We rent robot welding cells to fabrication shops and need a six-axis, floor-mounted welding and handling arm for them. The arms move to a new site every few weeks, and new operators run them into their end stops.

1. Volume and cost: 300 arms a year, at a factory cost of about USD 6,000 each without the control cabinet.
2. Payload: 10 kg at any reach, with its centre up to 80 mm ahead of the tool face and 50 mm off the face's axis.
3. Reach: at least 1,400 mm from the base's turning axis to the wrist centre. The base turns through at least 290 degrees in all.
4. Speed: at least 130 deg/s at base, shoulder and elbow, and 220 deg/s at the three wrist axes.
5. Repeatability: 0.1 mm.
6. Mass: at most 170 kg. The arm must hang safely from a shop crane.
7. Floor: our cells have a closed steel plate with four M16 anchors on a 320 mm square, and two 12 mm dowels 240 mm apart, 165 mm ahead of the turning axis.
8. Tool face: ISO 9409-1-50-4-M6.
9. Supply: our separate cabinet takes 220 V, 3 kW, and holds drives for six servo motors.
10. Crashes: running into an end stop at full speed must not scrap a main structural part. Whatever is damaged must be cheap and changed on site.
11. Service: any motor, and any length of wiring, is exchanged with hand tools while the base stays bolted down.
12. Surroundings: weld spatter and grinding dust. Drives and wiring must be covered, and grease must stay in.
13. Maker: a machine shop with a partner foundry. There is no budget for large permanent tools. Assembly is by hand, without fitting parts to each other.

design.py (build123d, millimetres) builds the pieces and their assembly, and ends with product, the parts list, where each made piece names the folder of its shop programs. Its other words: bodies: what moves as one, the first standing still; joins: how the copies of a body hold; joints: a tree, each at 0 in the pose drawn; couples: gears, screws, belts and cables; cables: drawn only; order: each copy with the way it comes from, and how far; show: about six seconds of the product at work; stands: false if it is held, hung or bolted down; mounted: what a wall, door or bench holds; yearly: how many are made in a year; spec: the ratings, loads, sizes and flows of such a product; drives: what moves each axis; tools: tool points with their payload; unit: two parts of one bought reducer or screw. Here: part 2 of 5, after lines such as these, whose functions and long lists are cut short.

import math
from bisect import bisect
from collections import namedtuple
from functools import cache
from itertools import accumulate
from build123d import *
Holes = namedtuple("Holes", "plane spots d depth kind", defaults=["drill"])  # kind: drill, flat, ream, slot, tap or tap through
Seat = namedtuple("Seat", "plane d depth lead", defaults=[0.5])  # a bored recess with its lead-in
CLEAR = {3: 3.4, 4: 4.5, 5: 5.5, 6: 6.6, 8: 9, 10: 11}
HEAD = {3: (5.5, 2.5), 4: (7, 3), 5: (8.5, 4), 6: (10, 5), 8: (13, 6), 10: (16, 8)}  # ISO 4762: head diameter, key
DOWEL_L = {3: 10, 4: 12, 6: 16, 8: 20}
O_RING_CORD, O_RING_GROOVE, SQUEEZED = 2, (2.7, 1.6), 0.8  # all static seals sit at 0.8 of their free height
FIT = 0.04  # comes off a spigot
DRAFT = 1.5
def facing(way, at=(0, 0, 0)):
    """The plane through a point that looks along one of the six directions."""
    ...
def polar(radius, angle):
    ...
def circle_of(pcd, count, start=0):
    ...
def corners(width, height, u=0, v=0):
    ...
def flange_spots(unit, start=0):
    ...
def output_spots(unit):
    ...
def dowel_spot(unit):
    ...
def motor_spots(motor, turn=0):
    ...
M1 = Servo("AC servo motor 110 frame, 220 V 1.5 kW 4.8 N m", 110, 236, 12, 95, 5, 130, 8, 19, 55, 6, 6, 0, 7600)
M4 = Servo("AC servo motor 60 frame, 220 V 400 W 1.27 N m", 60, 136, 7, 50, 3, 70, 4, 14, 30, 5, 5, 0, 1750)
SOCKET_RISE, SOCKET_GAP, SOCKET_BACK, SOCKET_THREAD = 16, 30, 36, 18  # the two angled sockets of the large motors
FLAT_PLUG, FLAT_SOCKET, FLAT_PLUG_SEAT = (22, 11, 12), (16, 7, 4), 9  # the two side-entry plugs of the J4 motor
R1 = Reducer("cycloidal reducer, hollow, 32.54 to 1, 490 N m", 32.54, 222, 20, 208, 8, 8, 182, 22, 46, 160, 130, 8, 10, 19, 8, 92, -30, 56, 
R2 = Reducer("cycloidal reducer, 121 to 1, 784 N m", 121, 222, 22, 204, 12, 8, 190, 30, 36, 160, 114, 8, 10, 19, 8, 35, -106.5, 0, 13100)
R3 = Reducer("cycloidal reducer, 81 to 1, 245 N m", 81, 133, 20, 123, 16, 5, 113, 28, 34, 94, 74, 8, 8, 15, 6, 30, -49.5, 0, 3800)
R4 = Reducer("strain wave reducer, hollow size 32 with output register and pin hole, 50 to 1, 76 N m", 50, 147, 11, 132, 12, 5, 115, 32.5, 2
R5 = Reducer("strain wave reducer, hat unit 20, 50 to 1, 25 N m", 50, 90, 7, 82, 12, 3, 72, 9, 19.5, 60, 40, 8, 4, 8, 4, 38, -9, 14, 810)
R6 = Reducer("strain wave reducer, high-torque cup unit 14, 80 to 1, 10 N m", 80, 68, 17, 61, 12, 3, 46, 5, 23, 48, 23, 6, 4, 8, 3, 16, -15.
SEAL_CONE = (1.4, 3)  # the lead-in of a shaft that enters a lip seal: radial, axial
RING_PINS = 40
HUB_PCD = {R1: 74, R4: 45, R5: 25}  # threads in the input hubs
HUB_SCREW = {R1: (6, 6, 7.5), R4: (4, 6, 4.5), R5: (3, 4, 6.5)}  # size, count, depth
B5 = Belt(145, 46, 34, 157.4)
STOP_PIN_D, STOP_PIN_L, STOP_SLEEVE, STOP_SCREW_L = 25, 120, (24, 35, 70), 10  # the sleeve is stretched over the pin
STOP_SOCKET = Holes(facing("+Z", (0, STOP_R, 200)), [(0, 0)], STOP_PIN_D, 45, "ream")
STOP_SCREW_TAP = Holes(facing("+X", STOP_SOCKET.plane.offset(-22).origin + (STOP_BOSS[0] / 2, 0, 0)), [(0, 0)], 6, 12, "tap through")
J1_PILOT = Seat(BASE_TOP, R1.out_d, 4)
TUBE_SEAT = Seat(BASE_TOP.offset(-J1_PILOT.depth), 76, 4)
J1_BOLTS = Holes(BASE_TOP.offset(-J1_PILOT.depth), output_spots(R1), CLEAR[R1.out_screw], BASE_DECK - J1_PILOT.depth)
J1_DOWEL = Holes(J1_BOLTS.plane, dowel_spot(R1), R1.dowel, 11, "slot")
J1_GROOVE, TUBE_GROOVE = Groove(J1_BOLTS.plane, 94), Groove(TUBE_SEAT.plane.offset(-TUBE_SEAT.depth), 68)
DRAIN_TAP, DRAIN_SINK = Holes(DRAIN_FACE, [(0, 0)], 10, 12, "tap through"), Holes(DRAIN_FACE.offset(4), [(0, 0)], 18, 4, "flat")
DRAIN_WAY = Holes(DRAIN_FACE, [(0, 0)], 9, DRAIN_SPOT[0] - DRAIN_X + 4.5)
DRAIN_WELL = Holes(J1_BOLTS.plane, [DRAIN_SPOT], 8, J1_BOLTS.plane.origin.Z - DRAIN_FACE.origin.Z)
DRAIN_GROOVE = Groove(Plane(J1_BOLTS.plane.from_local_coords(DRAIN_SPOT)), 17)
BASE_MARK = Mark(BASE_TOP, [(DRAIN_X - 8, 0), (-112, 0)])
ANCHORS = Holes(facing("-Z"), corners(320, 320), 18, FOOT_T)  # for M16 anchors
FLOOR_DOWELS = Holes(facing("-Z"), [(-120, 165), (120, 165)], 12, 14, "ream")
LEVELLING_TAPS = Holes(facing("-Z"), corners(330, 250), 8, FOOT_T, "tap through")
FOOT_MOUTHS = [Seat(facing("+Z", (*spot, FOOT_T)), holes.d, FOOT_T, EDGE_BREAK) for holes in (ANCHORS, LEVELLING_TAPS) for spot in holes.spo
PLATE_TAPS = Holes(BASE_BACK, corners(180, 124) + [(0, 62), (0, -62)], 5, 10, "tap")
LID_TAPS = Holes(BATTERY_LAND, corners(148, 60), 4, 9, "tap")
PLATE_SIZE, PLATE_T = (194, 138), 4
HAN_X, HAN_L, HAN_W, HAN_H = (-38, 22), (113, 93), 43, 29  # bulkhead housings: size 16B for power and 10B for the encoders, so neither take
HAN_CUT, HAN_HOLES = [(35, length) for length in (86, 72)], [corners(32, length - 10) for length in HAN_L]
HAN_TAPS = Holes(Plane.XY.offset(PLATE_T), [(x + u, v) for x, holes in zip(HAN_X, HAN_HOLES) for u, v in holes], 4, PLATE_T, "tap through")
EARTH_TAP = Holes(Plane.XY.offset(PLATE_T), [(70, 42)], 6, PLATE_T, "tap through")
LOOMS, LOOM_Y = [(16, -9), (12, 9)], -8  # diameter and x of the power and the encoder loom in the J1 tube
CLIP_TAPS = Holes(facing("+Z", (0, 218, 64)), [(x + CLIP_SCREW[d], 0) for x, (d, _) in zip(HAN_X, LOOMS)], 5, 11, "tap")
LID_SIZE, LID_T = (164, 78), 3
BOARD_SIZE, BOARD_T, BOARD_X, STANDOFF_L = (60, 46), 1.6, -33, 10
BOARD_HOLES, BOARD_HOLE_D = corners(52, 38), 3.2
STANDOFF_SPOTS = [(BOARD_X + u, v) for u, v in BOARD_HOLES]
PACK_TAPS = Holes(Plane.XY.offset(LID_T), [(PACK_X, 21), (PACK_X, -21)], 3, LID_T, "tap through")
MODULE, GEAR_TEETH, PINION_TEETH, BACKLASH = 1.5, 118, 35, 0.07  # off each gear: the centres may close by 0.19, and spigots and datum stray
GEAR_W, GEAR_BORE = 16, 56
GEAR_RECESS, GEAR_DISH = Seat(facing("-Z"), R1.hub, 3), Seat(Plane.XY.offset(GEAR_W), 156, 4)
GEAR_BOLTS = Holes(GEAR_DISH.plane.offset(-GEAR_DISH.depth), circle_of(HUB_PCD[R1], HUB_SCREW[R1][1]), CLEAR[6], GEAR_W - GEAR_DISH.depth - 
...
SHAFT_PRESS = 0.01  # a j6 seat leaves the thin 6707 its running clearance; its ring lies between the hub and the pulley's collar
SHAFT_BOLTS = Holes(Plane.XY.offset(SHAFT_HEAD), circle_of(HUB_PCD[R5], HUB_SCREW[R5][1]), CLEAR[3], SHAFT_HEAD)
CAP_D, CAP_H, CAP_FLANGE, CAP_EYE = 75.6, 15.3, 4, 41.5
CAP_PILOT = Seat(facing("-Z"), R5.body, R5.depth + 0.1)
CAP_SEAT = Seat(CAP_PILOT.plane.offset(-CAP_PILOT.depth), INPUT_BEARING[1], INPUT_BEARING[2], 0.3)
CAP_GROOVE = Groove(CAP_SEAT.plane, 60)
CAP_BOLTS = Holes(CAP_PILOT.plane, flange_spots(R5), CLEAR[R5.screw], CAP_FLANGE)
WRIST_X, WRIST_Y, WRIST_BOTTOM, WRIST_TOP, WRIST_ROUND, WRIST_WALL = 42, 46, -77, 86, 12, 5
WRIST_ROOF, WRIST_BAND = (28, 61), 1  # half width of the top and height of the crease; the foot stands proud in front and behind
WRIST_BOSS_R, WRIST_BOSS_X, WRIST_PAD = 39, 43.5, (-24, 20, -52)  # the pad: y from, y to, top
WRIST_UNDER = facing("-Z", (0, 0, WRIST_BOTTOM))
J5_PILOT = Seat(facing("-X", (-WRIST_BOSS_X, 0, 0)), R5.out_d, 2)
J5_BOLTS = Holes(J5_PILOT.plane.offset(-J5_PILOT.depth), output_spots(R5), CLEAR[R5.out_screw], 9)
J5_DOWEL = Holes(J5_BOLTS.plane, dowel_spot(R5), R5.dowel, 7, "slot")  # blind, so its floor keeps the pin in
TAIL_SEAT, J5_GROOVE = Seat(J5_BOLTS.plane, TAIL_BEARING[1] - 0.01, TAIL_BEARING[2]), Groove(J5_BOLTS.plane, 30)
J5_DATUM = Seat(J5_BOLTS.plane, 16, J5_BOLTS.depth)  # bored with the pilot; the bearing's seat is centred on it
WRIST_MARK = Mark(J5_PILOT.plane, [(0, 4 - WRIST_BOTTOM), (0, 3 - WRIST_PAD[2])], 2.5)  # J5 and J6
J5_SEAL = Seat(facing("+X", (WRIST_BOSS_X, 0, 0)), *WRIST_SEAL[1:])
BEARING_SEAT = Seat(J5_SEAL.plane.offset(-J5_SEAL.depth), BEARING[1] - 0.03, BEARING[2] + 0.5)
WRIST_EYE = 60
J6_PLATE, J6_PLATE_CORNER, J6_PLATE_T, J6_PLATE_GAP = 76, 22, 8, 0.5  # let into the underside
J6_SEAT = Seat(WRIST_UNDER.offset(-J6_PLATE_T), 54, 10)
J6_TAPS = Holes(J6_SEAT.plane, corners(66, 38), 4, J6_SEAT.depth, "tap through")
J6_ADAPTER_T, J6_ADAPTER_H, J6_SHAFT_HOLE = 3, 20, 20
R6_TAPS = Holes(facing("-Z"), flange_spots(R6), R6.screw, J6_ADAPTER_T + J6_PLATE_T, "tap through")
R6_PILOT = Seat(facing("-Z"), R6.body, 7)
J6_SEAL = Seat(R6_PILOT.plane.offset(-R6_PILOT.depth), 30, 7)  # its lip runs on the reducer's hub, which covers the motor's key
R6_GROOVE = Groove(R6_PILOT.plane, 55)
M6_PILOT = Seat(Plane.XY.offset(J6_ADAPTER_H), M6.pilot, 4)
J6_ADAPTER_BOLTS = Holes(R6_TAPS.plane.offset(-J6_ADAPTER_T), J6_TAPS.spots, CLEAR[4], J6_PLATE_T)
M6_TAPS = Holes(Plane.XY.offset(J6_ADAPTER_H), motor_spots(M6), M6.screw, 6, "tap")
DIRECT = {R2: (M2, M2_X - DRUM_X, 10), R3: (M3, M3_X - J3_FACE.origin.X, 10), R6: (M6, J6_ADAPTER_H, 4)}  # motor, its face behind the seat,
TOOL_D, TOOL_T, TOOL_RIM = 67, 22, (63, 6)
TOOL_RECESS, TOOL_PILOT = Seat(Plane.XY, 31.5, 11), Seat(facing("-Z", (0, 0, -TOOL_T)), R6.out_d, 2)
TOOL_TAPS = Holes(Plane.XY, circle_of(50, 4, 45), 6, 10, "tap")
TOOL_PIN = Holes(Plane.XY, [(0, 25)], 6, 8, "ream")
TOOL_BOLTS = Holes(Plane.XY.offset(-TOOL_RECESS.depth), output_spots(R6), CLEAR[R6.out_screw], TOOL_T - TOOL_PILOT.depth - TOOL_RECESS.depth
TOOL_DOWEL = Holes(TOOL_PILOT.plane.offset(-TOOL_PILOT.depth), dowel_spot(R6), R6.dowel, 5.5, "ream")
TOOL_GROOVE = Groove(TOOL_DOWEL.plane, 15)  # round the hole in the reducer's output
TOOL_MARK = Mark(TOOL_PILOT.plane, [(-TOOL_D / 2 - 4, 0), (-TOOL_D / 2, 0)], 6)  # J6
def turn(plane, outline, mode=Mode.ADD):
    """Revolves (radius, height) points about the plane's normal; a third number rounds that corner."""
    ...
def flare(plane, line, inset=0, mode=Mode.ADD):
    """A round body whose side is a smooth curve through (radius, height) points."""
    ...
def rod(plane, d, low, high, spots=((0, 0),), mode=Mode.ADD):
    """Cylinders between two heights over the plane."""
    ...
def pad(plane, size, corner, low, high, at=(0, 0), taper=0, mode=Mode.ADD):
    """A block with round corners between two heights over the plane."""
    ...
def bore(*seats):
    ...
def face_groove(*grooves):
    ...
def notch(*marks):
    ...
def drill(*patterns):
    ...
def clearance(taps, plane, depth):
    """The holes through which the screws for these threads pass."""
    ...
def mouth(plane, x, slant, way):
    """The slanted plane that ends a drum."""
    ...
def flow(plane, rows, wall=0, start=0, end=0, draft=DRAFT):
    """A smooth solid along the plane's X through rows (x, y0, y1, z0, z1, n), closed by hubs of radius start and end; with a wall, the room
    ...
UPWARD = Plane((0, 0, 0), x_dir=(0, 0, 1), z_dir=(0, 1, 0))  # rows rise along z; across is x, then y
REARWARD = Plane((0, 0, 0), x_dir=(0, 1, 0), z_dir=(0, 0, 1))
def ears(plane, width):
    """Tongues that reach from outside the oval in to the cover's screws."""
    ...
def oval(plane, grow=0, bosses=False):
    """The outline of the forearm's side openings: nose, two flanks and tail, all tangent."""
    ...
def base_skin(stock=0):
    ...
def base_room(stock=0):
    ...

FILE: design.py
def make_base():
    with BuildPart() as base:
        add(base_skin())
        add(base_room(), mode=Mode.SUBTRACT)
        bore(J1_PILOT, TUBE_SEAT, *FOOT_MOUTHS)
        face_groove(J1_GROOVE, TUBE_GROOVE, DRAIN_GROOVE)
        drill(J1_BOLTS, J1_DOWEL, ANCHORS, FLOOR_DOWELS, LEVELLING_TAPS, PLATE_TAPS, LID_TAPS, CLIP_TAPS, STOP_SOCKET, STOP_SCREW_TAP, DRAIN_SINK, DRAIN_TAP, DRAIN_WAY, DRAIN_WELL)
        notch(BASE_MARK)
    return base.part


def drum(inset=0):
    with BuildPart() as body:
        flare(DRUM, DRUM_LINE, inset)
    return body.part


def platform(stock):
    with BuildPart() as body:
        turn(Plane.XY, [(0, -SKIRT_H - stock), (TURRET_R + stock / 20, -SKIRT_H - stock), (TURRET_R - 3, DECK_Z - 22, 12), (TURRET_R - 16, DECK_Z, 10), (0, DECK_Z)])
    return body.part


def forward_stop():
    """A buttress on the drum that reaches over the J2 reducer's flange."""
    with BuildPart() as block:
        turn(J2_BLOCK, J2_BLOCK_SECTION)
        with BuildSketch(J2_BLOCK):
            with Locations((-J2_BUFFER.h, 0)):
                Polygon(*J2_BLOCK_SIDE, align=None)
        extrude(amount=M2_X, both=True, mode=Mode.INTERSECT)
        seat = Plane(J2_BLOCK.from_local_coords((-J2_BUFFER.h, 0, DRUM_X + 4)), x_dir=J2_BLOCK.x_dir, z_dir=J2_BLOCK.y_dir)
        pad(seat, (100, 100), 7, 0, 200, (50, 50), mode=Mode.SUBTRACT)  # the buffer's seat runs up into the buttress
    return block.part


def rear_stop(stock):
    """A post that spreads into the deck, relieved for the seal boss."""
    (top, low), (foot, blend), deck = J2_POST_R, J2_POST_FOOT, DECK_Z - J2_STOP_TAP.plane.origin.Z
    with BuildPart() as post:
        turn(J2_STOP_TAP.plane, [(0, deck - 2), (foot, deck - 2), (low, deck + 2, blend), (top, stock), (0, stock)])
        rod(TURRET_DECK, SEAL_BOSS_D + 3, -10, 50, mode=Mode.SUBTRACT)
        pad(TURRET_DECK, [size + 3 for size in SEAL_BOSS_EARS], 12, -10, 50, mode=Mode.SUBTRACT)
    return post.part


def pad_ribs(taps):
    """The ends of the two ribs that carry a junction box, in a T."""
    a, b, c = [Vector(spot) for spot in taps.spots]
    return (a, b), ((a + b) / 2, c)


def box_pad_outline(taps):
    with BuildSketch() as outline:
        for a, b in pad_ribs(taps):
            SlotCenterPoint((a + b) / 2, b, BOX_PAD_W)
    return outline.sketch


def box_pad(taps, depth, stock):
    with BuildPart() as ribs:
        with BuildSketch(taps.plane.offset(stock)):
            add(box_pad_outline(taps))
        extrude(amount=-depth - stock)
    return ribs.part


@cache
def turret_skin(stock=0):
    with BuildPart() as skin:
        add(drum())
        split(bisect_by=mouth(DRUM, *DRUM_MOUTH), keep=Keep.BOTTOM)
        if stock:
            rod(J2_FACE, 2 * DRUM_LINE[0][0] - 1, -1, stock)
        add(flow(UPWARD, SADDLE, draft=0))
        add(platform(stock))
        turn(M1_FACE, [(0, -M1_Z + 8), (PEDESTAL_R - 8, -M1_Z + 8, 16), (PEDESTAL_R, -16), (0, -16)])
        pad(M1_FACE, (M1_PAD, M1_PAD), M1_PAD_CORNER, -24, stock)
        rod(TURRET_DECK, SEAL_BOSS_D, -6, stock)
        pad(TURRET_DECK, SEAL_BOSS_EARS, 12, -6, stock)
        add(rear_stop(stock))
        rod(TURRET_DECK, GREASE_BOSS_D, -6, stock, J1_PORT.spots)
        add(box_pad(TURRET_BOX_TAPS, 60, stock).split(TURRET_BOX.offset(-52).rotated((30, 0, 0)), Keep.TOP))
        turn(DRUM_LIFT.plane, [(0, -10), (34, -10), (17, 0), (0, 0)])
        rod(DRUM_LIFT.plane, LIFT_BOSS_D, -2, stock)
        rod(DECK_LIFTS.plane, LIFT_BOSS_D, -44, stock, DECK_LIFTS.spots)
        with BuildSketch(Plane.XY.offset(STOP_LUG_Z[0])):  # J1 stop lug
            Polygon(*[(-x, y) for x, y in STOP_LUG], *STOP_LUG[::-1], align=None)
            fillet(vertices().group_by(Axis.Y)[0], 6)
        extrude(amount=STOP_LUG_Z[1] - STOP_LUG_Z[0])
        add(forward_stop())
        pad(TURRET_LUG, (17, 22), 3, -14, 0, taper=DRAFT)
        pad(DRUM.rotated((32, 0, 0)).offset(DRUM_X), (50, 14), 4, 0.5, 16, (0, DRUM_LINE[0][0] - 3))  # flat pad by the seam
    return skin.part


@cache
def turret_room(stock=0):
    """The gear chamber, the J2 grease chamber, and the motor bay with the hollow of the saddle."""
    with BuildPart() as saddle:
        add(flow(UPWARD, SADDLE[1:], SADDLE_WALL, draft=0))
        rod(DRUM, 2 * DRUM_LINE[1][0], DRUM_X, M2_X - 2, mode=Mode.SUBTRACT)
        rod(Plane.XY, 2 * TURRET_R - 20, 0, DECK_Z + 2, mode=Mode.SUBTRACT)
    with BuildPart() as room:
        add(drum(DRUM_WALL))
        split(bisect_by=M2_FACE.offset(-2), keep=Keep.TOP)
        add(saddle.part)
        rod(M2_FACE, M2_PAD, -3, stock, mode=Mode.SUBTRACT)
        bulkhead, rim, shaft = M2_X - M2_WALL, R2.body / 2 - 3, J2_DATUM.d / 2 - 2.5
        turn(DRUM, [(0, DRUM_X - stock), (rim, DRUM_X - stock), (rim, 16), (104, 28, 8), (110, bulkhead, 8), (shaft, bulkhead), (shaft, M2_X + 5), (0, M2_X + 5)])
        rod(M2_FACE, 22, -M2_WALL - 6, -M2_WALL, M2_TAPS.spots, Mode.SUBTRACT)
        pad(DRUM_LIFT.plane, (LIFT_BOSS_D + 4, LIFT_BOSS_D - 4), 10, -34, 0, (4, 0), mode=Mode.SUBTRACT)
        rim, tube = R1.body / 2 - 3, J1_SEAL.d / 2 - 5
        turn(Plane.XY, [(0, -SKIRT_H - stock), (SKIRT_R + 1, -SKIRT_H - stock), (SKIRT_R, -5), (SKIRT_R, -stock), (rim, -stock), (rim, GEAR_ROOM_Z), (GEAR_ROOM_R + 8, GEAR_ROOM_Z + 1, 3),
                        (GEAR_ROOM_R + 6, DECK_Z - DECK_T, 10), (tube, DECK_Z - DECK_T), (tube, DECK_Z + 4 + stock), (0, DECK_Z + 4 + stock)])
        turn(M1_FACE, [(0, PINION_ROOM_Z - M1_Z), (PINION_ROOM_R, PINION_ROOM_Z - M1_Z, 6), (M1.pilot / 2 - 3, -24), (M1.pilot / 2 - 3, stock), (0, stock)])
    return room.part


def make_turret():
    with BuildPart() as turret:
        add(turret_skin())
        add(turret_room(), mode=Mode.SUBTRACT)
        bore(R1_SEAT, J1_DATUM, J1_SEAL, M1_PILOT, R2_SEAT, J2_DATUM, M2_PILOT, J2_SEAL)
        face_groove(M1_GROOVE, M2_GROOVE)
        drill(R1_TAPS, M1_TAPS, R2_TAPS, M2_TAPS, J1_PORT, J2_PORTS, DRUM_LIFT, DECK_LIFTS, TURRET_BOX_TAPS, LOOM_TAPS, J2_STOP_TAP, J2_BLOCK_TAP)
        notch(*TURRET_MARKS)
    return turret.part


def arm_body(wall=0):
    return flow(UPWARD, [(z, x0, x1, -w, w, *n) for z, x0, x1, w, *n in ARM_ROWS], wall, ARM_ROWS[0][3], ARM_ROWS[-1][3])


@cache
def upper_arm_skin(stock=0):
    with BuildPart() as skin:
        add(arm_body())
        for face, radius, length in ((SHOULDER_FACE, SHOULDER_R, 50), (ARM_TOP_FACE, ARM_TOP_R, 38)):  # hubs
            turn(face, [(0, -length), (radius - 1, -length), (radius + stock / length, stock), (0, stock)])
        y, z, radius, tip = ARM_LUG
        for side in (1, -1):  # J2 stop lugs
            turn(facing("+X", (tip, side * y, z)), [(0, -80), (radius + 22, -80), (radius + 22, -60), (radius + 1.5, -43, 24), (radius - 1, 0, 10), (0, 0)])
        pad(facing("+X", (tip - 14, 0, z)), (2 * y, 18), 6, -45, 0)  # web between them
        pad(ARM_MARKS[0].plane, (22, 12), 4, -20, 0)
        x, z, radius, half = BUFFER_BOSS
        rod(facing("-Y", (x, 0, z)), 2 * radius, -half, half)
        with BuildSketch(facing("-Y", (x, 0, z))):
            Polygon((0, radius - 1), (-40, radius + 6), (-40, -radius - 6), (0, 1 - radius), align=None)
        extrude(amount=half - 9, both=True)
        pad(facing("+X", (BUFFER_RIB_X, 0, z + 3 + BUFFER_RIB[1] / 2)), BUFFER_RIB, 5, -32, 0)
        pad(ARM_BAR_TAPS.plane, ARM_BAR, 6.5, -10, 0)
    return skin.part


@cache
def upper_arm_room(stock=0):
    with BuildPart() as room:
        add(arm_body(ARM_WALL))
        for back, opening in ((SHOULDER_BACK, SHOULDER_OPEN), (ARM_TOP_BACK, ARM_TOP_OPEN)):
            turn(back, [(0, -20), (opening / 2 + 22, -20), (opening / 2 - 2, 0), (0, 0)], Mode.SUBTRACT)
            rod(back, opening - 6, -1, stock, mode=Mode.SUBTRACT)
            rod(back, opening, 30, 110)
    return room.part


def make_upper_arm():
    with BuildPart() as arm:
        add(upper_arm_skin())
        add(upper_arm_room(), mode=Mode.SUBTRACT)
        bore(J2_PILOT, J3_PILOT)
        face_groove(*ARM_GROOVES)
        drill(J2_BOLTS, J3_BOLTS, J2_DOWEL, J3_DOWEL, *CENTRE_SINKS, *CENTRE_PORTS, *HOLDER_TAPS, BOND_TAP, *BUFFER_TAPS, ARM_BAR_TAPS)
        notch(*ARM_MARKS)
    return arm.part


def elbow_lug(side, low, high, end):
    """A J3 stop lug: filleted into the barrel, with a nose that reaches over the upper arm's hub."""
    start, reach = ELBOW_LUG[0], ELBOW_LUG[2]
    with BuildSketch() as outline:
        Polygon(*[(side * y, z) for y, z in ((reach, low), (reach, low + 12), (reach - 22, high + 10), (30, high + 10), (30, low))][::side], align=None)
    with BuildPart() as lug:
        with BuildSketch(BARREL.offset(BARREL_X)):
            add(outline.sketch)
            Circle(BARREL_LINE[0][0] - 1)
            fillet([v for v in vertices() if v.Y > 1 and math.hypot(v.X, v.Y) < BARREL_LINE[0][0]], LUG_FILLET)
        extrude(amount=end - BARREL_X)
        with BuildSketch(BARREL.offset(BARREL_X)):
            add(outline.sketch)
            Circle(ARM_SWEEP_R - 1, mode=Mode.SUBTRACT)
            Rectangle(150, 2 * reach, mode=Mode.SUBTRACT)  # a blunt heel
        extrude(amount=start - BARREL_X)
    return lug.part

@cache
def elbow_skin(stock=0):
    with BuildPart() as barrel:
        flare(BARREL, BARREL_LINE)
        split(bisect_by=mouth(BARREL, *BARREL_MOUTH), keep=Keep.BOTTOM)
    with BuildPart() as skin:
        flare(CONE, CONE_LINE)
        fillet(skin.edges().filter_by(GeomType.CIRCLE).sort_by(Axis.Y)[-1], 8)
        add(flow(UPWARD, NECK, draft=0))
        rod(BARREL, 2 * ARM_SWEEP_R, BARREL_X - 60, BARREL_X + 1, mode=Mode.SUBTRACT)
        add(barrel.part)
        if stock:
            rod(ELBOW_FRONT, 2 * CONE_LINE[0][0] - 1, -1, stock)
            rod(ELBOW_BACK, ELBOW_LID_D + 2, -1, stock)
        width, front, rear, _ = TOP_PAD
        pad(TOP_FACE, (width + 2, rear - front + 2), TOP_PAD_CORNER, -TOP_PAD_H, stock, taper=DRAFT)
        pad(PORT, PORT_PAD, PORT_CORNER, -30, stock)
        add(elbow_lug(-1, *ELBOW_LUG[3:], ELBOW_LUG[1]))
        add(elbow_lug(1, *REAR_LUG_Z, REAR_LUG_X))
        for rise, grow in ((stock, 2 - stock / 2), (-24, 14)):  # the badge's boss spreads into the barrel
            with BuildSketch(BADGE_FACE.offset(rise)):
                Ellipse(BADGE_SIZE[0] / 2 + grow, BADGE_SIZE[1] / 2 + grow)
        loft(ruled=True)
        add(box_pad(ELBOW_BOX_TAPS, 70, stock))
    return skin.part


@cache
def elbow_room(stock=0):
    """The belt chamber with the hollow of the neck, the J3 grease chamber and the motor bay."""
    with BuildPart() as belt_room:
        flare(CONE, CONE_LINE, ELBOW_WALL + 1)
        add(flow(UPWARD, NECK[1:], ELBOW_WALL + 2, draft=0))
        split(bisect_by=J4_FACE.offset(-R4_SEAT.depth + 2), keep=Keep.BOTTOM)
        split(bisect_by=ELBOW_BACK.offset(-13), keep=Keep.BOTTOM)
        rod(BARREL, 2 * ARM_SWEEP_R + 14, BARREL_X - 60, 140, mode=Mode.SUBTRACT)
        pad(PORT, PORT_SIZE, 8, -14, 0, mode=Mode.SUBTRACT)
        rod(ELBOW_FRONT, R4.body - 6, -R4_RECESS.depth - R4_SEAT.depth, stock)
        rod(ELBOW_FRONT, R4_RECESS.d - 6, -R4_RECESS.depth + 3, stock)
        rod(ELBOW_BACK, ELBOW_OPEN, -16, stock)
        pad(PORT, BELT_SLOT, BELT_SLOT_CORNER, -30, stock, (BELT4_Y - PORT.origin.Y, 0))
    with BuildPart() as room:
        flare(BARREL, BARREL_LINE, ELBOW_WALL + 2)
        split(bisect_by=M3_FACE.offset(-2), keep=Keep.TOP)
        rod(M3_FACE, M3_PAD, -3, stock, mode=Mode.SUBTRACT)
        seat, bulkhead, rim, shaft = J3_FACE.origin.X, M3_X - M3_WALL, R3.body / 2 - 3, J3_DATUM.d / 2 - 2.5
        turn(BARREL, [(0, BARREL_X), (R3_RECESS.d / 2 - 3, BARREL_X), (R3_RECESS.d / 2 - 3, seat - 3), (rim, seat - 3), (rim, seat + 20), (82, seat + 22, 5), (82, bulkhead, 5), (shaft, bulkhead), (shaft, M3_X + 5), (0, M3_X + 5)])
        rod(M3_FACE, 20, -M3_WALL - 5, -M3_WALL, M3_TAPS.spots, Mode.SUBTRACT)
        add(belt_room.part)
    return room.part


def make_elbow_housing():
    with BuildPart() as elbow:
        add(elbow_skin())
        add(elbow_room(), mode=Mode.SUBTRACT)
        bore(R3_RECESS, R3_SEAT, J3_DATUM, M3_PILOT, J3_SEAL, R4_RECESS, R4_SEAT)
        face_groove(M3_GROOVE)
        drill(R3_TAPS, M3_TAPS, J3_PORTS, R4_TAPS, PORT_TAPS, USER_TAPS, ELBOW_LID_TAPS, ELBOW_BOX_TAPS)
        notch(*ELBOW_MARKS)
    return elbow.part


def flute():
    """One of the grooves that lead to the forearm's screws, on the +x side."""
    with BuildPart() as groove:
        for y, width, floor in zip(FLUTE_Y, FLUTE_W, (FLUTE_R + 4, FLUTE_R)):
            with BuildSketch(facing("+Y", (0, y, 0))):
                Polygon((floor, width / 2 - 3), (floor + 45, width / 2 + 2), (floor + 45, -width / 2 - 2), (floor, 3 - width / 2), align=None)
                fillet(vertices().group_by(Axis.X)[0], width / 7)
        loft()
    return groove.part


def motor_plate_outline(plane):
    with BuildSketch(plane) as outline:
        Polygon(*[(u, -v) for u, v in PLATE5_OUTLINE], *PLATE5_OUTLINE[::-1], align=None)
        fillet(vertices(), 5)
    return outline.sketch


@cache
def forearm_skin(stock=0):
    with BuildPart() as skin:
        add(flow(REARWARD, [(y, -w, w, -h, h, n) for y, w, h, n in FOREARM_ROWS], start=FOREARM_ROWS[0][2]))
        split(bisect_by=ROOT_FACE.offset(stock), keep=Keep.BOTTOM)
        for taps in COVER_TAPS:  # the lands of the covers
            pad(taps.plane, (2 * FLUTE_Y[0], 200), 1, stock, 40, mode=Mode.SUBTRACT)
        pad(Plane.XY, (2 * CHEEK_X, 2 * FORK_Y), 8, -80, 80, mode=Mode.SUBTRACT)
        add([flute().rotate(Axis.Y, k * 360 / FLUTES) for k in range(FLUTES)], mode=Mode.SUBTRACT)
    return skin.part


@cache
def forearm_room(stock=0):
    with BuildPart() as room:
        add(flow(REARWARD, [(y, -w, w, -h, h, n) for y, w, h, n in FOREARM_ROOM]))
        pad(FAR_FLOOR, (200, 140), 10, -WEB_T, 10, (190, 0), mode=Mode.SUBTRACT)  # web for the J5 motor plate
        pad(DISCONNECT_TAPS.plane, (LEDGE_Y[1] - LEDGE_Y[0], 120), 10, -WEB_T, 20, (sum(LEDGE_Y) / 2, 0), mode=Mode.SUBTRACT)
        for floor in (NEAR_FLOOR, FAR_FLOOR):
            extrude(oval(floor, bosses=True), 30)
        with BuildPart(mode=Mode.PRIVATE) as tail:
            extrude(oval(DISCONNECT_TAPS.plane, bosses=True), 20)
            split(bisect_by=facing("+Y", (0, FOREARM_ROOM[0][0], 0)), keep=Keep.TOP)
        add(tail.part)
        if stock:
            rod(NEAR_FLOOR, RING_D + 2, 0, stock, mode=Mode.SUBTRACT)
            rod(FAR_FLOOR, R5.od + 1, 0, stock, mode=Mode.SUBTRACT)
            extrude(motor_plate_outline(Plane(FAR_FLOOR.origin + (0, B5.centres, 0), FAR_FLOOR.x_dir, FAR_FLOOR.z_dir)), stock, mode=Mode.SUBTRACT)
        pad(FAR_FLOOR, MOTOR_WINDOW, 6, -WEB_T - 4, 6, (B5.centres, 0))
        rod(NEAR_FLOOR, RING_SEAT.d - 6, -CHEEK_T, 6)
        rod(FAR_FLOOR, R5_SEAT.d - 6, -CHEEK_T, 6)
    return room.part


def make_forearm():
    with BuildPart() as forearm:
        add(forearm_skin())
        add(forearm_room(), mode=Mode.SUBTRACT)
        bore(ROOT_PILOT, RING_SEAT, R5_SEAT)
        drill(ROOT_BOLTS, ROOT_DOWEL, RING_TAPS, TIE_TAP, R5_TAPS, *COVER_TAPS, PLATE5_TAPS, JACK_TAPS, DISCONNECT_TAPS)
        notch(*FOREARM_MARKS)
    return forearm.part


def wrist_box(wall, bottom):
    """The housing's box with its hipped top, drawn from its parting on x = 0."""
    side = [(WRIST_Y, bottom - wall), (WRIST_Y, WRIST_ROOF[1]), (WRIST_ROOF[0], WRIST_TOP)]
    with BuildPart() as box:
        with BuildSketch(Plane.YZ):
            Polygon(*side, *[(-y, z) for y, z in side[::-1]], align=None)
            if wall:
                offset(amount=-wall, kind=Kind.INTERSECTION)
            fillet(vertices().filter_by_position(Axis.Y, 0, WRIST_TOP), WRIST_ROUND + 4 - wall)
        extrude(amount=WRIST_X - wall, taper=1, both=True)
        fillet([e for e in box.edges() if abs(e.center().X) > WRIST_X - wall - 0.1 and e.center().Z > bottom + 2], WRIST_ROUND - wall)
        split(bisect_by=facing("+Z", (0, 0, bottom + 1)), keep=Keep.TOP)
    return box.part


def wrist_skin(stock=0):
    y0, y1, top = WRIST_PAD
    with BuildPart() as skin:
        with BuildSketch(Plane.YZ):
            with Locations((0, top)):
                Rectangle(2 * (WRIST_Y + WRIST_BAND), top - WRIST_BOTTOM + stock + 1, align=(Align.CENTER, Align.MAX))
        extrude(amount=WRIST_X - WRIST_BAND, taper=1, both=True)
        fillet([e for e in skin.edges() if abs(e.center().X) > WRIST_X - 2 and abs(e.center().Y) > WRIST_Y - 1], WRIST_ROUND)
        split(bisect_by=WRIST_UNDER.offset(stock), keep=Keep.BOTTOM)
        add(wrist_box(0, WRIST_BOTTOM - stock - 1))
        for seat in (J5_PILOT, J5_SEAL):
            rod(seat.plane, 2 * WRIST_BOSS_R - 2, -6, stock)
            pad(seat.plane, (y1 - y0, top - WRIST_BOTTOM), 2, -6, 0, ((y0 + y1) / 2, seat.plane.y_dir.Z * (top + WRIST_BOTTOM) / 2))
    return skin.part


def wrist_room(stock=0):
    with BuildPart() as room:
        add(wrist_box(WRIST_WALL, J6_SEAT.plane.origin.Z + J6_SEAT.depth - 1))
        rod(J5_BOLTS.plane, R5.out_d + 6, -J5_BOLTS.depth, 0, mode=Mode.SUBTRACT)
        rod(J5_BOLTS.plane, R5.out_pcd + 10, -J5_BOLTS.depth - stock, 0, mode=Mode.SUBTRACT)
        rod(BEARING_SEAT.plane, 2 * WRIST_BOSS_R + 2, -BEARING_SEAT.depth - 3, J5_SEAL.depth, mode=Mode.SUBTRACT)
        rod(J5_SEAL.plane, WRIST_EYE, -22, stock)
        rod(J6_SEAT.plane, J6_SEAT.d - 5, -J6_SEAT.depth - 2, stock)
        pad(WRIST_UNDER, [J6_PLATE + 2 * (J6_PLATE_GAP - stock)] * 2, J6_PLATE_CORNER + J6_PLATE_GAP - stock, stock - J6_PLATE_T, stock)
    return room.part


def make_wrist_housing():
    with BuildPart() as wrist:
        add(wrist_skin())
        add(wrist_room(), mode=Mode.SUBTRACT)
        bore(J5_PILOT, J5_DATUM, TAIL_SEAT, J5_SEAL, BEARING_SEAT, J6_SEAT)
        face_groove(J5_GROOVE)
        drill(J5_BOLTS, J5_DOWEL, J6_TAPS)
        notch(WRIST_MARK)
    return wrist.part


# Cover, gears and turned pieces

def cover_skin(stock=0):
    with BuildPart() as skin:
        loft([oval(Plane.XY.offset(z), COVER_RIM - z * COVER_SLOPE) for z in (-stock, COVER_H)], ruled=True)
        fillet(skin.edges().group_by(Axis.Z)[-1], COVER_ROUND)
    return skin.part


def cover_room(stock=0):
    with BuildPart() as room:
        loft([oval(Plane.XY.offset(z), -z * COVER_SLOPE) for z in (-stock, COVER_H - COVER_WALL)], ruled=True)
        fillet(room.edges().group_by(Axis.Z)[-1], COVER_ROUND - COVER_WALL)
        extrude(ears(Plane.XY.offset(-stock), COVER_EAR_W), COVER_H + stock, mode=Mode.SUBTRACT)
    return room.part


def make_forearm_cover():
    with BuildPart() as cover:
        add(cover_skin())
        add(cover_room(), mode=Mode.SUBTRACT)
        extrude(ears(COVER_BOLTS.plane, COVER_NOTCH), COVER_H, mode=Mode.SUBTRACT)
        drill(COVER_BOLTS)
    return cover.part


def make_cover_gasket():
    with BuildPart() as gasket:
        extrude(oval(Plane.XY, COVER_RIM - 0.5), GASKET_T)
        extrude(oval(Plane.XY, -1, bosses=True), GASKET_T, mode=Mode.SUBTRACT)
        rod(Plane.XY, CLEAR[4], 0, GASKET_T, COVER_SPOTS, Mode.SUBTRACT)
    return gasket.part


def spur(plane, teeth):
    """The outline of a 20 degree involute gear with a tooth on +x."""
    pitch = MODULE * teeth / 2
    base, tip, root = pitch * math.cos(math.radians(20)), pitch + MODULE, pitch - 1.25 * MODULE
    involute = lambda r: math.degrees(math.tan(a := math.acos(min(base / r, 1))) - a)
    half = lambda r: math.degrees((math.pi * MODULE / 2 - BACKLASH) / (2 * pitch)) + involute(pitch) - involute(r)
    edges, step = [], 360 / teeth
    for k in range(teeth):
        for side in (1, -1):
            edges.append(Edge.make_three_point_arc(*[polar(r, k * step + side * half(r)) for r in (root, pitch, tip)]))
        edges.append(Edge.make_line(polar(tip, k * step - half(tip)), polar(tip, k * step + half(tip))))
        edges.append(Edge.make_line(polar(root, k * step + half(root)), polar(root, (k + 1) * step - half(root))))
    return plane * Face(Wire(edges))


def make_centre_gear():
    with BuildPart() as gear:
        extrude(spur(Plane.XY, GEAR_TEETH), GEAR_W, dir=(0, 0, 1))
        bore(GEAR_RECESS, GEAR_DISH)
        rod(Plane.XY, GEAR_BORE, 0, GEAR_W, mode=Mode.SUBTRACT)
        drill(GEAR_BOLTS)
    return gear.part


def make_pinion():
    with BuildPart() as pinion:
        turn(Plane.XY, [(0, 0), (PINION_HUB / 2 - 1, 0), (PINION_HUB / 2, 1), (PINION_HUB / 2, PINION_L), (0, PINION_L)])
        extrude(spur(Plane.XY.offset(PINION_L - PINION_W), PINION_TEETH), PINION_W, dir=(0, 0, 1))
        bore(PINION_BORE, PINION_RELIEF)
        keyway(M1, 0, PINION_GRIP)
    return pinion.part


def make_j1_cable_tube():
    r, inner, (collar, t) = J1_TUBE_D / 2, J1_TUBE_BORE / 2, J1_TUBE_COLLAR
    with BuildPart() as tube:
        turn(Plane.XY, [(inner + 1, 0), (collar / 2, 0), (collar / 2, t), (r, t), (r, J1_TUBE_L - 3), (r - 1, J1_TUBE_L), (inner + 1, J1_TUBE_L), (inner, J1_TUBE_L - 1), (inner, 1)])
    return tube.part


def make_stop_pin():
    with BuildPart() as pin:
        rod(Plane.XY, STOP_PIN_D - FIT, 0, STOP_PIN_L)
        chamfer(pin.edges().filter_by(GeomType.CIRCLE), 1)
    return pin.part


def make_j4_cable_tube():
    (collar, t), r, inner = J4_TUBE_COLLAR, J4_TUBE_D / 2, J4_TUBE_BORE / 2
    with BuildPart() as tube:
        turn(Plane.XY, [(inner + 1, 0), (collar / 2, 0), (collar / 2, t), (r, t), (r, J4_TUBE_L - 0.5), (r - 0.5, J4_TUBE_L), (inner + 1, J4_TUBE_L), (inner, J4_TUBE_L - 1), (inner, 1)])
        drill(COLLAR_BOLTS)
    return tube.part


def make_j4_adapter():
    with BuildPart() as adapter:
        Cylinder((ADAPTER_D - ADAPTER_PLAY) / 2, ADAPTER_T, align=(Align.CENTER, Align.CENTER, Align.MIN))
        chamfer(adapter.edges().filter_by(GeomType.CIRCLE), 0.5)
        bore(ADAPTER_PILOT, SHAFT_RELIEF, COLLAR_SEAT, TUBE_BORE)
        drill(ADAPTER_TAPS, ADAPTER_BOLTS, ADAPTER_SINK, J4_DOWEL, ADAPTER_DOWEL, TUBE_TAPS)
    return adapter.part


def make_support_ring():
    spigot, journal, inner = (RING_SEAT.d - FIT) / 2, JOURNAL_D / 2, RING_BORE / 2
    with BuildPart() as ring:
        turn(Plane.XY, [(inner + 1.5, RING_T), (RING_D / 2 - 0.5, RING_T), (RING_D / 2, RING_T - 0.5), (RING_D / 2, 0), (spigot, 0), (spigot, 0.5 - RING_SHOULDER), (spigot - 0.5, -RING_SHOULDER),
                        (journal, -RING_SHOULDER), (journal, JOURNAL_CONE[1] - RING_L), (journal - JOURNAL_CONE[0], -RING_L), (inner + 1.5, -RING_L), (inner, 1.5 - RING_L), (inner, RING_T - 1.5)])
        drill(RING_BOLTS, RING_SINKS, RING_JACKS)
    return ring.part


def input_shaft_lands():
    """Diameter and ends of its tail journal, the wave generator's seat, the bearing's seat and the pulley's spigot."""
    return [(TAIL_BEARING[0] - 0.01, -SHAFT_NECK - SHAFT_TAIL, -SHAFT_NECK), (R5.bore - 0.01, -SHAFT_NECK, 0), (INPUT_BEARING[0] + SHAFT_PRESS, 0, INPUT_BEARING[2]), (INPUT_BEARING[0] - FIT, INPUT_BEARING[2], SHAFT_HEAD)]


def make_j5_input_shaft():
    with BuildPart() as shaft:
        for land in input_shaft_lands():
            rod(Plane.XY, *land)
        tail, neck, *_, head = shaft.edges().filter_by(GeomType.CIRCLE).group_by(Axis.Z)
        chamfer([*tail, neck.sort_by(SortBy.RADIUS)[-1], *head], 0.5)
        drill(SHAFT_BOLTS)
    return shaft.part


def make_j5_bearing_cap():
    with BuildPart() as cap:
        turn(Plane.XY, [(CAP_EYE / 2, 0), (R5.od / 2, 0), (R5.od / 2, CAP_FLANGE), (CAP_D / 2, CAP_FLANGE), (CAP_D / 2, CAP_H - 1), (CAP_D / 2 - 1, CAP_H), (CAP_EYE / 2, CAP_H)])
        bore(CAP_PILOT, CAP_SEAT)
        face_groove(CAP_GROOVE)
        drill(CAP_BOLTS)
    return cap.part


def make_j6_adapter():
    spigot = (J6_SEAT.d - FIT) / 2
    with BuildPart() as adapter:
        turn(Plane.XY, [(0, 0), (R6.od / 2, 0), (R6.od / 2, J6_ADAPTER_T), (spigot, J6_ADAPTER_T), (spigot, J6_ADAPTER_H - 1), (spigot - 1, J6_ADAPTER_H), (0, J6_ADAPTER_H)])
        pad(Plane.XY.offset(J6_ADAPTER_T), (J6_PLATE, J6_PLATE), J6_PLATE_CORNER, 0, J6_PLATE_T)
        bore(R6_PILOT, J6_SEAL, M6_PILOT)
        face_groove(R6_GROOVE)
        rod(Plane.XY, J6_SHAFT_HOLE, 0, J6_ADAPTER_H, mode=Mode.SUBTRACT)
        drill(M6_TAPS, R6_TAPS, J6_ADAPTER_BOLTS)
    return adapter.part


def make_tool_flange():
    rim, r = (TOOL_RIM[0] - FIT) / 2, TOOL_D / 2
    with BuildPart() as flange:
        turn(Plane.XY, [(0, 0), (rim - 0.5, 0), (rim, -0.5), (rim, -TOOL_RIM[1]), (r - 0.5, -TOOL_RIM[1]), (r, -TOOL_RIM[1] - 0.5), (r, 0.5 - TOOL_T), (r - 0.5, -TOOL_T), (0, -TOOL_T)])
        bore(TOOL_RECESS, TOOL_PILOT)
        face_groove(TOOL_GROOVE)
        drill(TOOL_TAPS, TOOL_PIN, TOOL_BOLTS, TOOL_DOWEL)
        notch(TOOL_MARK)
    return flange.part


# Bracket, plates and lids

def make_j4_bracket():
    with BuildPart() as bracket:
        with BuildSketch():
            Polygon(*BRACKET_SECTION, align=None)
        extrude(amount=PORT_SIZE[1] / 2, both=True)
        fillet(bracket.edges().filter_by(Axis.Y).group_by(Axis.X)[-1], BRACKET_CORNER)
        pad(BRACKET_TAPS.plane, BRACKET_WINDOW, WINDOW_CORNER, -BRACKET_T, 0, mode=Mode.SUBTRACT)
        pad(BRACKET_BOLTS.plane, FOOT_WINDOW, WINDOW_CORNER, -BRACKET_T, 0, (BELT4_Y - PORT.origin.Y, 0), mode=Mode.SUBTRACT)
        drill(BRACKET_TAPS, BRACKET_BOLTS, GUARD_TAPS)
    return bracket.part


def make_j4_belt_guard():
    """It stands on the bracket's front face, and its open side meets the bracket's foot."""
    (end, side, depth), foot = GUARD_ROOM, BRACKET_T + GUARD_GAP - GUARD_TAPS.plane.origin.X
    with BuildPart() as guard:
        pad(Plane.XY, (2 * (end + GUARD_WALL) + 20, 2 * (side + GUARD_WALL)), GUARD_CORNER + GUARD_WALL, 0, depth + GUARD_WALL, (-10, 0))
        fillet(guard.edges().group_by(Axis.Z)[-1], 1.5)
        pad(Plane.XY, GUARD_EARS, 5.5, 0, GUARD_WALL)
        pad(Plane.XY, (2 * end + 20, 2 * side), GUARD_CORNER, 0, depth, (-10, 0), mode=Mode.SUBTRACT)
        split(bisect_by=facing("+X", (foot, 0, 0)), keep=Keep.TOP)
        drill(clearance(GUARD_TAPS, Plane.XY.offset(GUARD_WALL), GUARD_WALL))
    return guard.part


def motor_plate(outline, slots):
    with BuildPart() as plate:
        extrude(outline, MOTOR_PLATE_T)
        with BuildSketch():
            Circle(M4.pilot / 2 + 0.15)
            with Locations(*slots):
                SlotCenterToCenter(SLOT_L, CLEAR[4])
        extrude(amount=MOTOR_PLATE_T, mode=Mode.SUBTRACT)
        drill(MOTOR_PLATE_TAPS)
    return plate.part


def make_j4_motor_plate():
    with BuildSketch() as outline:
        RectangleRounded(*PLATE4_SIZE, 12)
    return motor_plate(outline.sketch, BRACKET_TAPS.spots)


def make_j5_motor_plate():
    return motor_plate(motor_plate_outline(Plane.XY), PLATE5_SLOTS)


def make_jack_block():
    with BuildPart() as block:
        Box(*JACK_SIZE, align=(Align.CENTER, Align.CENTER, Align.MIN))
        drill(JACK_BOLTS, JACK_THREAD)
    return block.part


def make_connector_plate():
    with BuildPart() as plate:
        with BuildSketch():
            RectangleRounded(*PLATE_SIZE, 8)
            for x, size in zip(HAN_X, HAN_CUT):
                with Locations((x, 0)):
                    RectangleRounded(*size, 3, mode=Mode.SUBTRACT)
        extrude(amount=PLATE_T)
        drill(clearance(PLATE_TAPS, HAN_TAPS.plane, PLATE_T), HAN_TAPS, EARTH_TAP)
    return plate.part

def make_battery_lid():
    with BuildPart() as lid:
        pad(Plane.XY, LID_SIZE, 8, 0, LID_T)
        drill(clearance(LID_TAPS, PACK_TAPS.plane, LID_T), Holes(PACK_TAPS.plane, STANDOFF_SPOTS, CLEAR[3], LID_T), PACK_TAPS)
    return lid.part


def make_elbow_lid():
    with BuildPart() as lid:
        ring(FITTING_THREAD[0] / 2 + 0.25, ELBOW_LID_D / 2, 0, ELBOW_LID_T)
        drill(clearance(ELBOW_LID_TAPS, Plane.XY.offset(ELBOW_LID_T), ELBOW_LID_T))
    return lid.part


def loom_cover(thickness):
    """The plate that the lid over the J1 tube and its grommet both begin as."""
    with BuildSketch() as outline:
        Circle(SEAL_BOSS_D / 2 - 2)
        SlotOverall(*[size - 2 for size in SEAL_BOSS_EARS])
    extrude(outline.sketch, thickness)
    drill(clearance(LOOM_TAPS, Plane.XY.offset(thickness), thickness))


def make_loom_lid():
    with BuildPart() as lid:
        loom_cover(LOOM_LID_T)
        rod(Plane.XY, 54, 0, LOOM_LID_T, mode=Mode.SUBTRACT)
    return lid.part


def make_loom_grommet():
    with BuildPart() as grommet:
        loom_cover(GROMMET_T)
        for d, x in LOOMS:
            rod(Plane.XY, d, 0, GROMMET_T, [(x - 1, LOOM_Y + 2)], Mode.SUBTRACT)
            with Locations((x, LOOM_Y, 0)):  # slit, to open round the finished loom
                Box(0.6, SEAL_BOSS_D / 2, GROMMET_T, align=(Align.CENTER, Align.MAX, Align.MIN), mode=Mode.SUBTRACT)
    return grommet.part


def junction_shape(box, wall=0):
    """One half of a junction box, solid, with its rim on z = 0; with a wall, the room inside it."""
    with BuildPart() as shape:
        pad(Plane.XY, [size - 2 * wall for size in box.size], JUNCTION_CORNER - wall, 0, JUNCTION_H - wall, taper=DRAFT if wall else SHUT_OFF_DRAFT)
        fillet(shape.edges().group_by(Axis.Z)[-1], 5 - wall)
    return shape.part


def post_spots(box):
    return corners(box.size[0] - 2 * JUNCTION_CORNER, box.size[1] - 19)


def junction_half(box, side, hole, depth):
    """The shell with its cored posts and half of each entry; side is -1 for the tray, which is fitted upside down."""
    length, width = box.size
    add(junction_shape(box))
    add(junction_shape(box, JUNCTION_WALL), mode=Mode.SUBTRACT)
    with Locations(*post_spots(box)):
        Cone(BOX_POST_D / 2, BOX_POST_D / 2 + 0.4, JUNCTION_H - 1, align=(Align.CENTER, Align.CENTER, Align.MIN))
        Cone(hole / 2, hole / 2 - depth / 100, depth, align=(Align.CENTER, Align.CENTER, Align.MIN), mode=Mode.SUBTRACT)
    rod(facing("-X"), FITTING_THREAD[0] + 0.2, length / 2 - 8, length / 2 + 1, mode=Mode.SUBTRACT)
    for way, entries in zip(("-Y", "+Y")[::side], (box.front, box.rear)):
        for x, d in entries:
            rod(facing(way), d + GROMMET_NECK - GROMMET_SQUEEZE, width / 2 - 4, width / 2 + 1, [(x, 0)], Mode.SUBTRACT)


def make_junction_box(box):
    with BuildPart() as tray:
        junction_half(box, -1, 0.8 * BOX_SCREW[0], JUNCTION_H - JUNCTION_WALL)
        underside = facing("-Z", (0, 0, JUNCTION_H))
        with Locations(underside):
            with Locations(*box.holes):
                Cone(SLEEVE_BOSS[0] / 2 + 0.15, SLEEVE_BOSS[0] / 2, SLEEVE_BOSS[1], align=(Align.CENTER, Align.CENTER, Align.MIN))
                Cone(BOX_SLEEVE[1] / 2 + 0.1, BOX_SLEEVE[1] / 2 + 0.2, SLEEVE_BOSS[1], align=(Align.CENTER, Align.CENTER, Align.MIN), mode=Mode.SUBTRACT)
        with Locations(underside.offset(JUNCTION_WALL + LINK_BOSS[1])):  # a boss under each plug pair
            with Locations(*[spot[:2] for spot in box.power + box.encoder]):
                Cone(LINK_BOSS[0] / 2 + 0.15, LINK_BOSS[0] / 2, LINK_BOSS[1] + 1, align=(Align.CENTER, Align.CENTER, Align.MAX))
                Cone(0.4 * LINK_SCREW[0] - 0.08, 0.4 * LINK_SCREW[0], LINK_BOSS[1] + 0.5, align=(Align.CENTER, Align.CENTER, Align.MAX), mode=Mode.SUBTRACT)
    return tray.part


def make_junction_lid(box):
    with BuildPart() as lid:
        junction_half(box, 1, BOX_SCREW[0] + 0.8, JUNCTION_H)
    return lid.part


def make_badge():
    with BuildPart() as badge:
        with BuildSketch():
            Ellipse(BADGE_SIZE[0] / 2, BADGE_SIZE[1] / 2)
        extrude(amount=BADGE_T)
    return badge.part


def make_battery_board():
    with BuildPart() as board:
        with BuildSketch():
            Rectangle(*BOARD_SIZE)
            with Locations(*BOARD_HOLES):
                Circle(BOARD_HOLE_D / 2, mode=Mode.SUBTRACT)
        extrude(amount=BOARD_T)
    return board.part


# Servo motors, bought

def ring(inner, outer, low, high, mode=Mode.ADD):
    turn(Plane.XY, [(inner, low), (outer, low), (outer, high), (inner, high)], mode)


def keyway_top(motor):
    return motor.shaft / 2 + 0.47 * motor.key


def keyway(motor, low, high):
    with Locations((0, 0, low)):
        Box(keyway_top(motor), motor.key, high - low, align=(Align.MIN, Align.CENTER, Align.MIN), mode=Mode.SUBTRACT)


def o_ring_groove(d, z):
    ring(d / 2 - O_RING_GROOVE[1], d / 2 + 1, z - O_RING_GROOVE[0] / 2, z + O_RING_GROOVE[0] / 2, Mode.SUBTRACT)


def cap_of(motor):
    return round(0.2 * motor.length)


def bearings_of(motor):
    """Width of the motor's two bearings, and where their lower faces lie."""
    width = round(0.08 * motor.frame)
    return width, (-motor.flange / 2 - width, -0.62 * motor.length)


def make_motor_frame(motor):
    half, back, (width, lows) = motor.frame / 2, cap_of(motor) - motor.length, bearings_of(motor)
    with BuildPart() as frame:
        with BuildSketch():
            Rectangle(motor.frame, motor.frame)
            Circle(motor.pcd / 2 + 1.15 * motor.screw, mode=Mode.INTERSECT)
            with Locations(*motor_spots(motor)):
                Circle(CLEAR[motor.screw] / 2, mode=Mode.SUBTRACT)
        extrude(amount=-motor.flange)
        with BuildSketch():
            RegularPolygon(half - 0.4, 8, major_radius=False, rotation=22.5)
            with PolarLocations(half - 0.4, 4):  # flutes along the flat sides
                with Locations((0, 0.26 * half), (0, -0.26 * half)):
                    Rectangle(0.04 * half, 0.06 * half, mode=Mode.SUBTRACT)
        extrude(amount=back)
        turn(Plane.XY, [(0, 0), ((motor.pilot - FIT) / 2, 0), ((motor.pilot - FIT) / 2, motor.pilot_h - 0.5), (motor.pilot / 2 - 0.5, motor.pilot_h), (0, motor.pilot_h)])
        bay, race, shaft = 0.84 * half, motor.shaft * 1.1, motor.shaft * 0.65 + 0.3
        turn(Plane.XY, [(0, motor.pilot_h), (shaft, motor.pilot_h), (shaft, lows[0] + width), (race, lows[0] + width), (race, lows[0]), (bay, lows[0]), (bay, lows[1] + width),
                        (race, lows[1] + width), (race, lows[1]), (bay, lows[1]), (bay, back), (0, back)], Mode.SUBTRACT)
    return frame.part


def make_motor_stator(motor):
    half, length = motor.frame / 2, motor.length
    with BuildPart() as stator:
        ring(0.5 * half + 0.4, 0.84 * half, -0.5 * length, -0.16 * length)
        ring(0.56 * half, 0.78 * half, -0.55 * length, -0.11 * length)  # end windings
    return stator.part


def make_motor_bearing(motor):
    width, inner, outer = bearings_of(motor)[0], motor.shaft * 0.65 + 0.05, motor.shaft * 1.1
    with BuildPart() as bearing:
        ring(inner, outer, 0, width)
        for low, high in ((0, 0.1 * width), (0.9 * width, width)):  # shields
            ring(0.7 * inner + 0.3 * outer, 0.3 * inner + 0.7 * outer, low, high, Mode.SUBTRACT)
    return bearing.part


def make_motor_brake(motor):
    half, length = motor.frame / 2, motor.length
    with BuildPart() as brake:
        ring(motor.shaft * 0.65 + 1, 0.84 * half, -0.78 * length, -0.635 * length)
        ring(0, 0.66 * half + 0.5, -0.675 * length - 0.2, -0.655 * length + 0.2, Mode.SUBTRACT)  # the disc runs between plate and armature
        ring(0.52 * half, 0.7 * half, -0.76 * length, -0.71 * length, Mode.SUBTRACT)  # coil
    return brake.part


def make_motor_rotor(motor):
    half, length, journal, r = motor.frame / 2, motor.length, motor.shaft * 0.65, (motor.shaft - 0.01) / 2
    with BuildPart() as rotor:
        turn(Plane.XY, [(0, -0.86 * length), (journal, -0.86 * length), (journal, motor.pilot_h + 1), (r, motor.pilot_h + 1), (r, motor.reach - 0.5), (r - 0.5, motor.reach), (0, motor.reach)])
        rod(Plane.XY, half, -0.5 * length, -0.16 * length)  # magnets
        rod(Plane.XY, 1.32 * half, -0.675 * length, -0.655 * length)  # brake disc
        rod(Plane.XY, half, -0.87 * length, -0.86 * length)  # code disc
        with BuildSketch(Plane.YZ):  # key
            with Locations((0, 0.7 * motor.reach)):
                SlotOverall(0.5 * motor.reach, motor.key - 0.02, rotation=90)
        extrude(amount=r + 0.4 * motor.key)
        drill(Holes(Plane.XY.offset(motor.reach), [(0, 0)], motor.end_screw, 2.7 * motor.end_screw))
    return rotor.part


def sockets_of(motor):
    """Where the power and the encoder plug meet their sockets; z runs along the plug."""
    return [Pos(motor.frame / 2 + SOCKET_RISE, side * SOCKET_GAP / 2, SOCKET_BACK - motor.length) * Rot(motor.swivel, 0, 0) * Pos(0, 0, 16) for side in (-1, 1)]


def flat_sockets():
    """The threads in the power and the encoder socket of the J4 motor."""
    return Holes(facing("+X", (M4.frame / 2 + FLAT_SOCKET[2], 0, cap_of(M4) / 2 - M4.length)), [(0, side * (FLAT_PLUG[1] + 1) / 2) for side in (1, -1)], 3, 8)


def flat_socket(plane, play=0, mode=Mode.ADD):
    """A socket's nose, under the plane; a rib on one side keys it."""
    length, width, height = FLAT_SOCKET
    pad(plane, (length + play, width + play), 1, -height, play, mode=mode)
    pad(plane, (2 + play, 2 + play), 0.3, -height, play, (length / 4, width / 2), mode=mode)


def make_flat_plug():
    length, width, height = FLAT_PLUG
    with BuildPart() as plug:
        pad(Plane.XY, (length, width), 2, 0, height)
        fillet(plug.edges().group_by(Axis.Z)[-1], 1.5)
        flat_socket(Plane.XY.offset(FLAT_SOCKET[2]), 0.2, Mode.SUBTRACT)
        drill(Holes(Plane.XY.offset(height), [(0, 0)], 6.5, height - FLAT_PLUG_SEAT), Holes(Plane.XY.offset(height), [(0, 0)], CLEAR[3], height))
    return plug.part


def make_motor_encoder(motor, lead_block=1):
    half, front = motor.frame / 2, cap_of(motor) - motor.length
    with BuildPart() as encoder:
        with BuildSketch(Plane.XY.offset(front)):
            if motor.frame > 100:
                RegularPolygon(half - 2, 8, major_radius=False, rotation=22.5)
            else:
                Circle(0.92 * half)
        extrude(amount=-cap_of(motor))
        chamfer(encoder.edges().group_by(Axis.Z)[0], 0.04 * half)
        rod(Plane.XY, 1.6 * half, -0.87 * motor.length - 0.5, front, mode=Mode.SUBTRACT)
        rod(Plane.XY, 1.6 * half, 2.5 - motor.length, -0.87 * motor.length - 2.1, mode=Mode.SUBTRACT)  # behind the reading board
        if motor.frame > 100:
            for socket in sockets_of(motor):
                with Locations(socket * Pos(-3, 0, 0)):
                    Box(32, 26, 30, align=(Align.CENTER, Align.CENTER, Align.MAX))
                rod(Plane(socket), SOCKET_THREAD, 0, 10)
            pad(Plane.XY, (motor.frame, motor.frame), 1, front, front + 20, mode=Mode.SUBTRACT)
            screws_at = circle_of(motor.frame - 10, 4, 45)  # the cap's screws, sunk in its corners
            rod(Plane.XY, 9, -motor.length, 22 - motor.length, screws_at, Mode.SUBTRACT)
            rod(Plane.XY, 5.5, 19 - motor.length, 22 - motor.length, screws_at)
        else:
            pad(facing("+X", (0, 0, front - cap_of(motor) / 2)), (0.75 * half, cap_of(motor) - 4), 2, 0.82 * half, half + lead_block - 1)
        if motor is M4:
            for place in spots_of(Location(), flat_sockets()):
                flat_socket(Plane(place))
            drill(flat_sockets())
    return encoder.part


def make_motor_plug(d, length):
    with BuildPart() as plug:
        turn(Plane.XY, [(SOCKET_THREAD / 2, 0), (d / 2, 0, 1), (d / 2, 26, 1), (d / 2 - 2, 26), (d / 2 - 2, 29), (d / 2 - 0.5, 29), (d / 2 - 0.5, length - 16), (d / 2 - 2, length - 15),
                        (d / 2 - 2, length, 2), (0, length), (0, 10), (SOCKET_THREAD / 2, 10)])
        rod(Plane.XY, 2, 3, 23, circle_of(d + 0.6, 14), Mode.SUBTRACT)  # grip flutes
    return plug.part


# Reducers, bought

def reducer_shell(unit, pilot):
    """Flange, spigot and nose of a case, still solid."""
    nose, top, r = max(unit.body, unit.out_d + 6) / 2 - FIT / 2, unit.out_z - pilot - 1, (unit.body - FIT) / 2
    turn(Plane.XY, [(0, -unit.depth), (r - 0.8, -unit.depth), (r, 0.8 - unit.depth), (r, 0), (unit.od / 2, 0), (unit.od / 2, unit.flange - 0.5), (unit.od / 2 - 0.5, unit.flange), (nose, unit.flange), (nose, top - 0.8), (nose - 0.8, top), (0, top)])
    drill(Holes(Plane.XY.offset(unit.flange), flange_spots(unit), CLEAR[unit.screw], unit.flange))


def output_taps(unit):
    return Holes(Plane.XY.offset(unit.out_z), output_spots(unit), unit.out_screw, unit.out_depth)


def hub_taps(unit):
    size, count, depth = HUB_SCREW[unit]
    return Holes(facing("-Z", (0, 0, unit.hub_z)), circle_of(HUB_PCD[unit], count), size, depth)


def output_face(unit):
    drill(output_taps(unit))
    if unit.dowel:
        drill(Holes(Plane.XY.offset(unit.out_z), dowel_spot(unit), unit.dowel, DOWEL_L[unit.dowel] / 2))


def draw_seat(unit):
    """The height in a reducer's input at which the motor shaft ends, and the web that its draw screw holds."""
    motor, face, web = DIRECT[unit]
    return motor.reach - face, web


def input_bore(unit, top):
    if unit.bore:
        rod(Plane.XY, unit.bore, unit.hub_z, top, mode=Mode.SUBTRACT)
        drill(hub_taps(unit))
    else:
        motor, (tip, web) = DIRECT[unit][0], draw_seat(unit)
        r, (radial, axial) = unit.hub / 2, SEAL_CONE
        turn(Plane.XY.offset(unit.hub_z), [(r - radial, 0), (r, 0), (r, axial)], Mode.SUBTRACT)
        bore(Seat(facing("-Z", (0, 0, unit.hub_z)), motor.shaft, tip - unit.hub_z))
        keyway(motor, unit.hub_z, tip)
        rod(Plane.XY, CLEAR[motor.end_screw], tip, tip + web, mode=Mode.SUBTRACT)
        rod(Plane.XY, HEAD[motor.end_screw][0] + 3, tip + web, top + 1, mode=Mode.SUBTRACT)


def crank_r(unit):
    return unit.bore / 2 + 5 if unit.bore else unit.hub / 2


def make_cycloid_case(unit):
    bay = unit.body / 2 - 5
    with BuildPart() as case:
        reducer_shell(unit, 4)
        o_ring_groove(unit.body, -5)
        rod(Plane.XY, 2 * bay, -unit.depth, unit.out_z - 9.5, mode=Mode.SUBTRACT)
        rod(Plane.XY, unit.out_d + 0.6, 0, unit.out_z, mode=Mode.SUBTRACT)
        rod(Plane.XY, 4, 14 - unit.depth, unit.out_z - 22, circle_of(2 * bay - 1, RING_PINS))
    return case.part


def make_cycloid_bearing(unit):
    inner, outer = unit.out_d / 2 - 4.95, unit.body / 2 - 5
    with BuildPart() as bearing:
        ring(inner, inner + 0.3 * (outer - inner), 0, 11)
        ring(outer - 0.3 * (outer - inner), outer, 0, 11)
        with Locations((0, 0, 5.5)):
            Torus((inner + outer) / 2, 0.32 * (outer - inner))  # the row of balls
    return bearing.part


def posts_of(unit):
    inner, outer = crank_r(unit), unit.out_d / 2 - 8
    return circle_of(inner + outer, 4, 45), 0.5 * (outer - inner)


def make_cycloid_carrier(unit):
    r, top, (spots, d) = unit.out_d / 2 - FIT / 2, unit.out_z, posts_of(unit)
    with BuildPart() as carrier:
        turn(Plane.XY, [(0, top - 22), (r - 5, top - 22), (r - 5, top - 9.8), (r, top - 9.8), (r, top - 0.5), (r - 0.5, top), (0, top)])
        rod(Plane.XY, 2 * r - 10, -unit.depth, 14 - unit.depth)
        rod(Plane.XY, d, 14 - unit.depth, top - 22, spots)
        rod(Plane.XY, 2 * crank_r(unit) + 0.6, -unit.depth, top, mode=Mode.SUBTRACT)
        output_face(unit)
        if unit is R1:
            rod(Plane.XY, DRAIN_WELL.d, top - 22, top, DRAIN_WELL.spots, Mode.SUBTRACT)
    return carrier.part


def disc_t(unit):
    return (unit.out_z + unit.depth - 37) / 2


def make_cycloid_disc(unit):
    r, (spots, d), step = unit.body / 2 - 9.5, posts_of(unit), 180 / (RING_PINS - 1)
    with BuildPart() as disc:
        with BuildSketch():
            with BuildLine():
                for k in range(2 * RING_PINS - 2):  # lobes and hollows in turn
                    ThreePointArc(polar(r, k * step), polar(r + 1.2 - 2.4 * (k % 2), (k + 0.5) * step), polar(r, (k + 1) * step))
            make_face()
            Circle(crank_r(unit) + 3.3, mode=Mode.SUBTRACT)
            with Locations(*spots):
                Circle(d / 2 + 1.5, mode=Mode.SUBTRACT)
        extrude(amount=disc_t(unit))
    return disc.part


def make_cycloid_input(unit):
    top = unit.out_z - (2 if unit.bore else 12)
    with BuildPart() as shaft:
        rod(Plane.XY, 2 * crank_r(unit), unit.hub_z, top)
        rod(Plane.XY, 2 * crank_r(unit) + 6, 14.1 - unit.depth, unit.out_z - 22.1)  # the cranks with their rollers
        if unit.bore:
            rod(Plane.XY, unit.hub - FIT, unit.hub_z, -unit.depth - 0.3)
        input_bore(unit, top)
    return shaft.part


def wave_sizes(unit):
    """Pitch radius of the teeth, the lower face of the output ring, and the height of its rollers."""
    low = unit.out_z - 0.42 * (unit.out_z + unit.depth)
    return 0.38 * unit.body, low, (low + unit.out_z - 3) / 2


def make_wave_housing(unit):
    (teeth, low, race), r = wave_sizes(unit), unit.out_d / 2 + 0.2
    with BuildPart() as housing:
        reducer_shell(unit, 2)
        for z in (4, 11) if unit is R6 else ():  # seams between cover, toothed ring and bearing
            ring(unit.od / 2 - 0.4, unit.od / 2, z, z + 0.5, Mode.SUBTRACT)
        turn(Plane.XY, [(0, -unit.depth), (unit.hub / 2 + 0.3, -unit.depth), (unit.hub / 2 + 0.3, 2.5 - unit.depth), (teeth, 2.5 - unit.depth), (teeth, low - 0.3), (r, low - 0.3),
                        (r, race - 2.5), (r - 2.5, race), (r, race + 2.5), (r, unit.out_z), (0, unit.out_z)], Mode.SUBTRACT)  # with the crossed rollers
    return housing.part
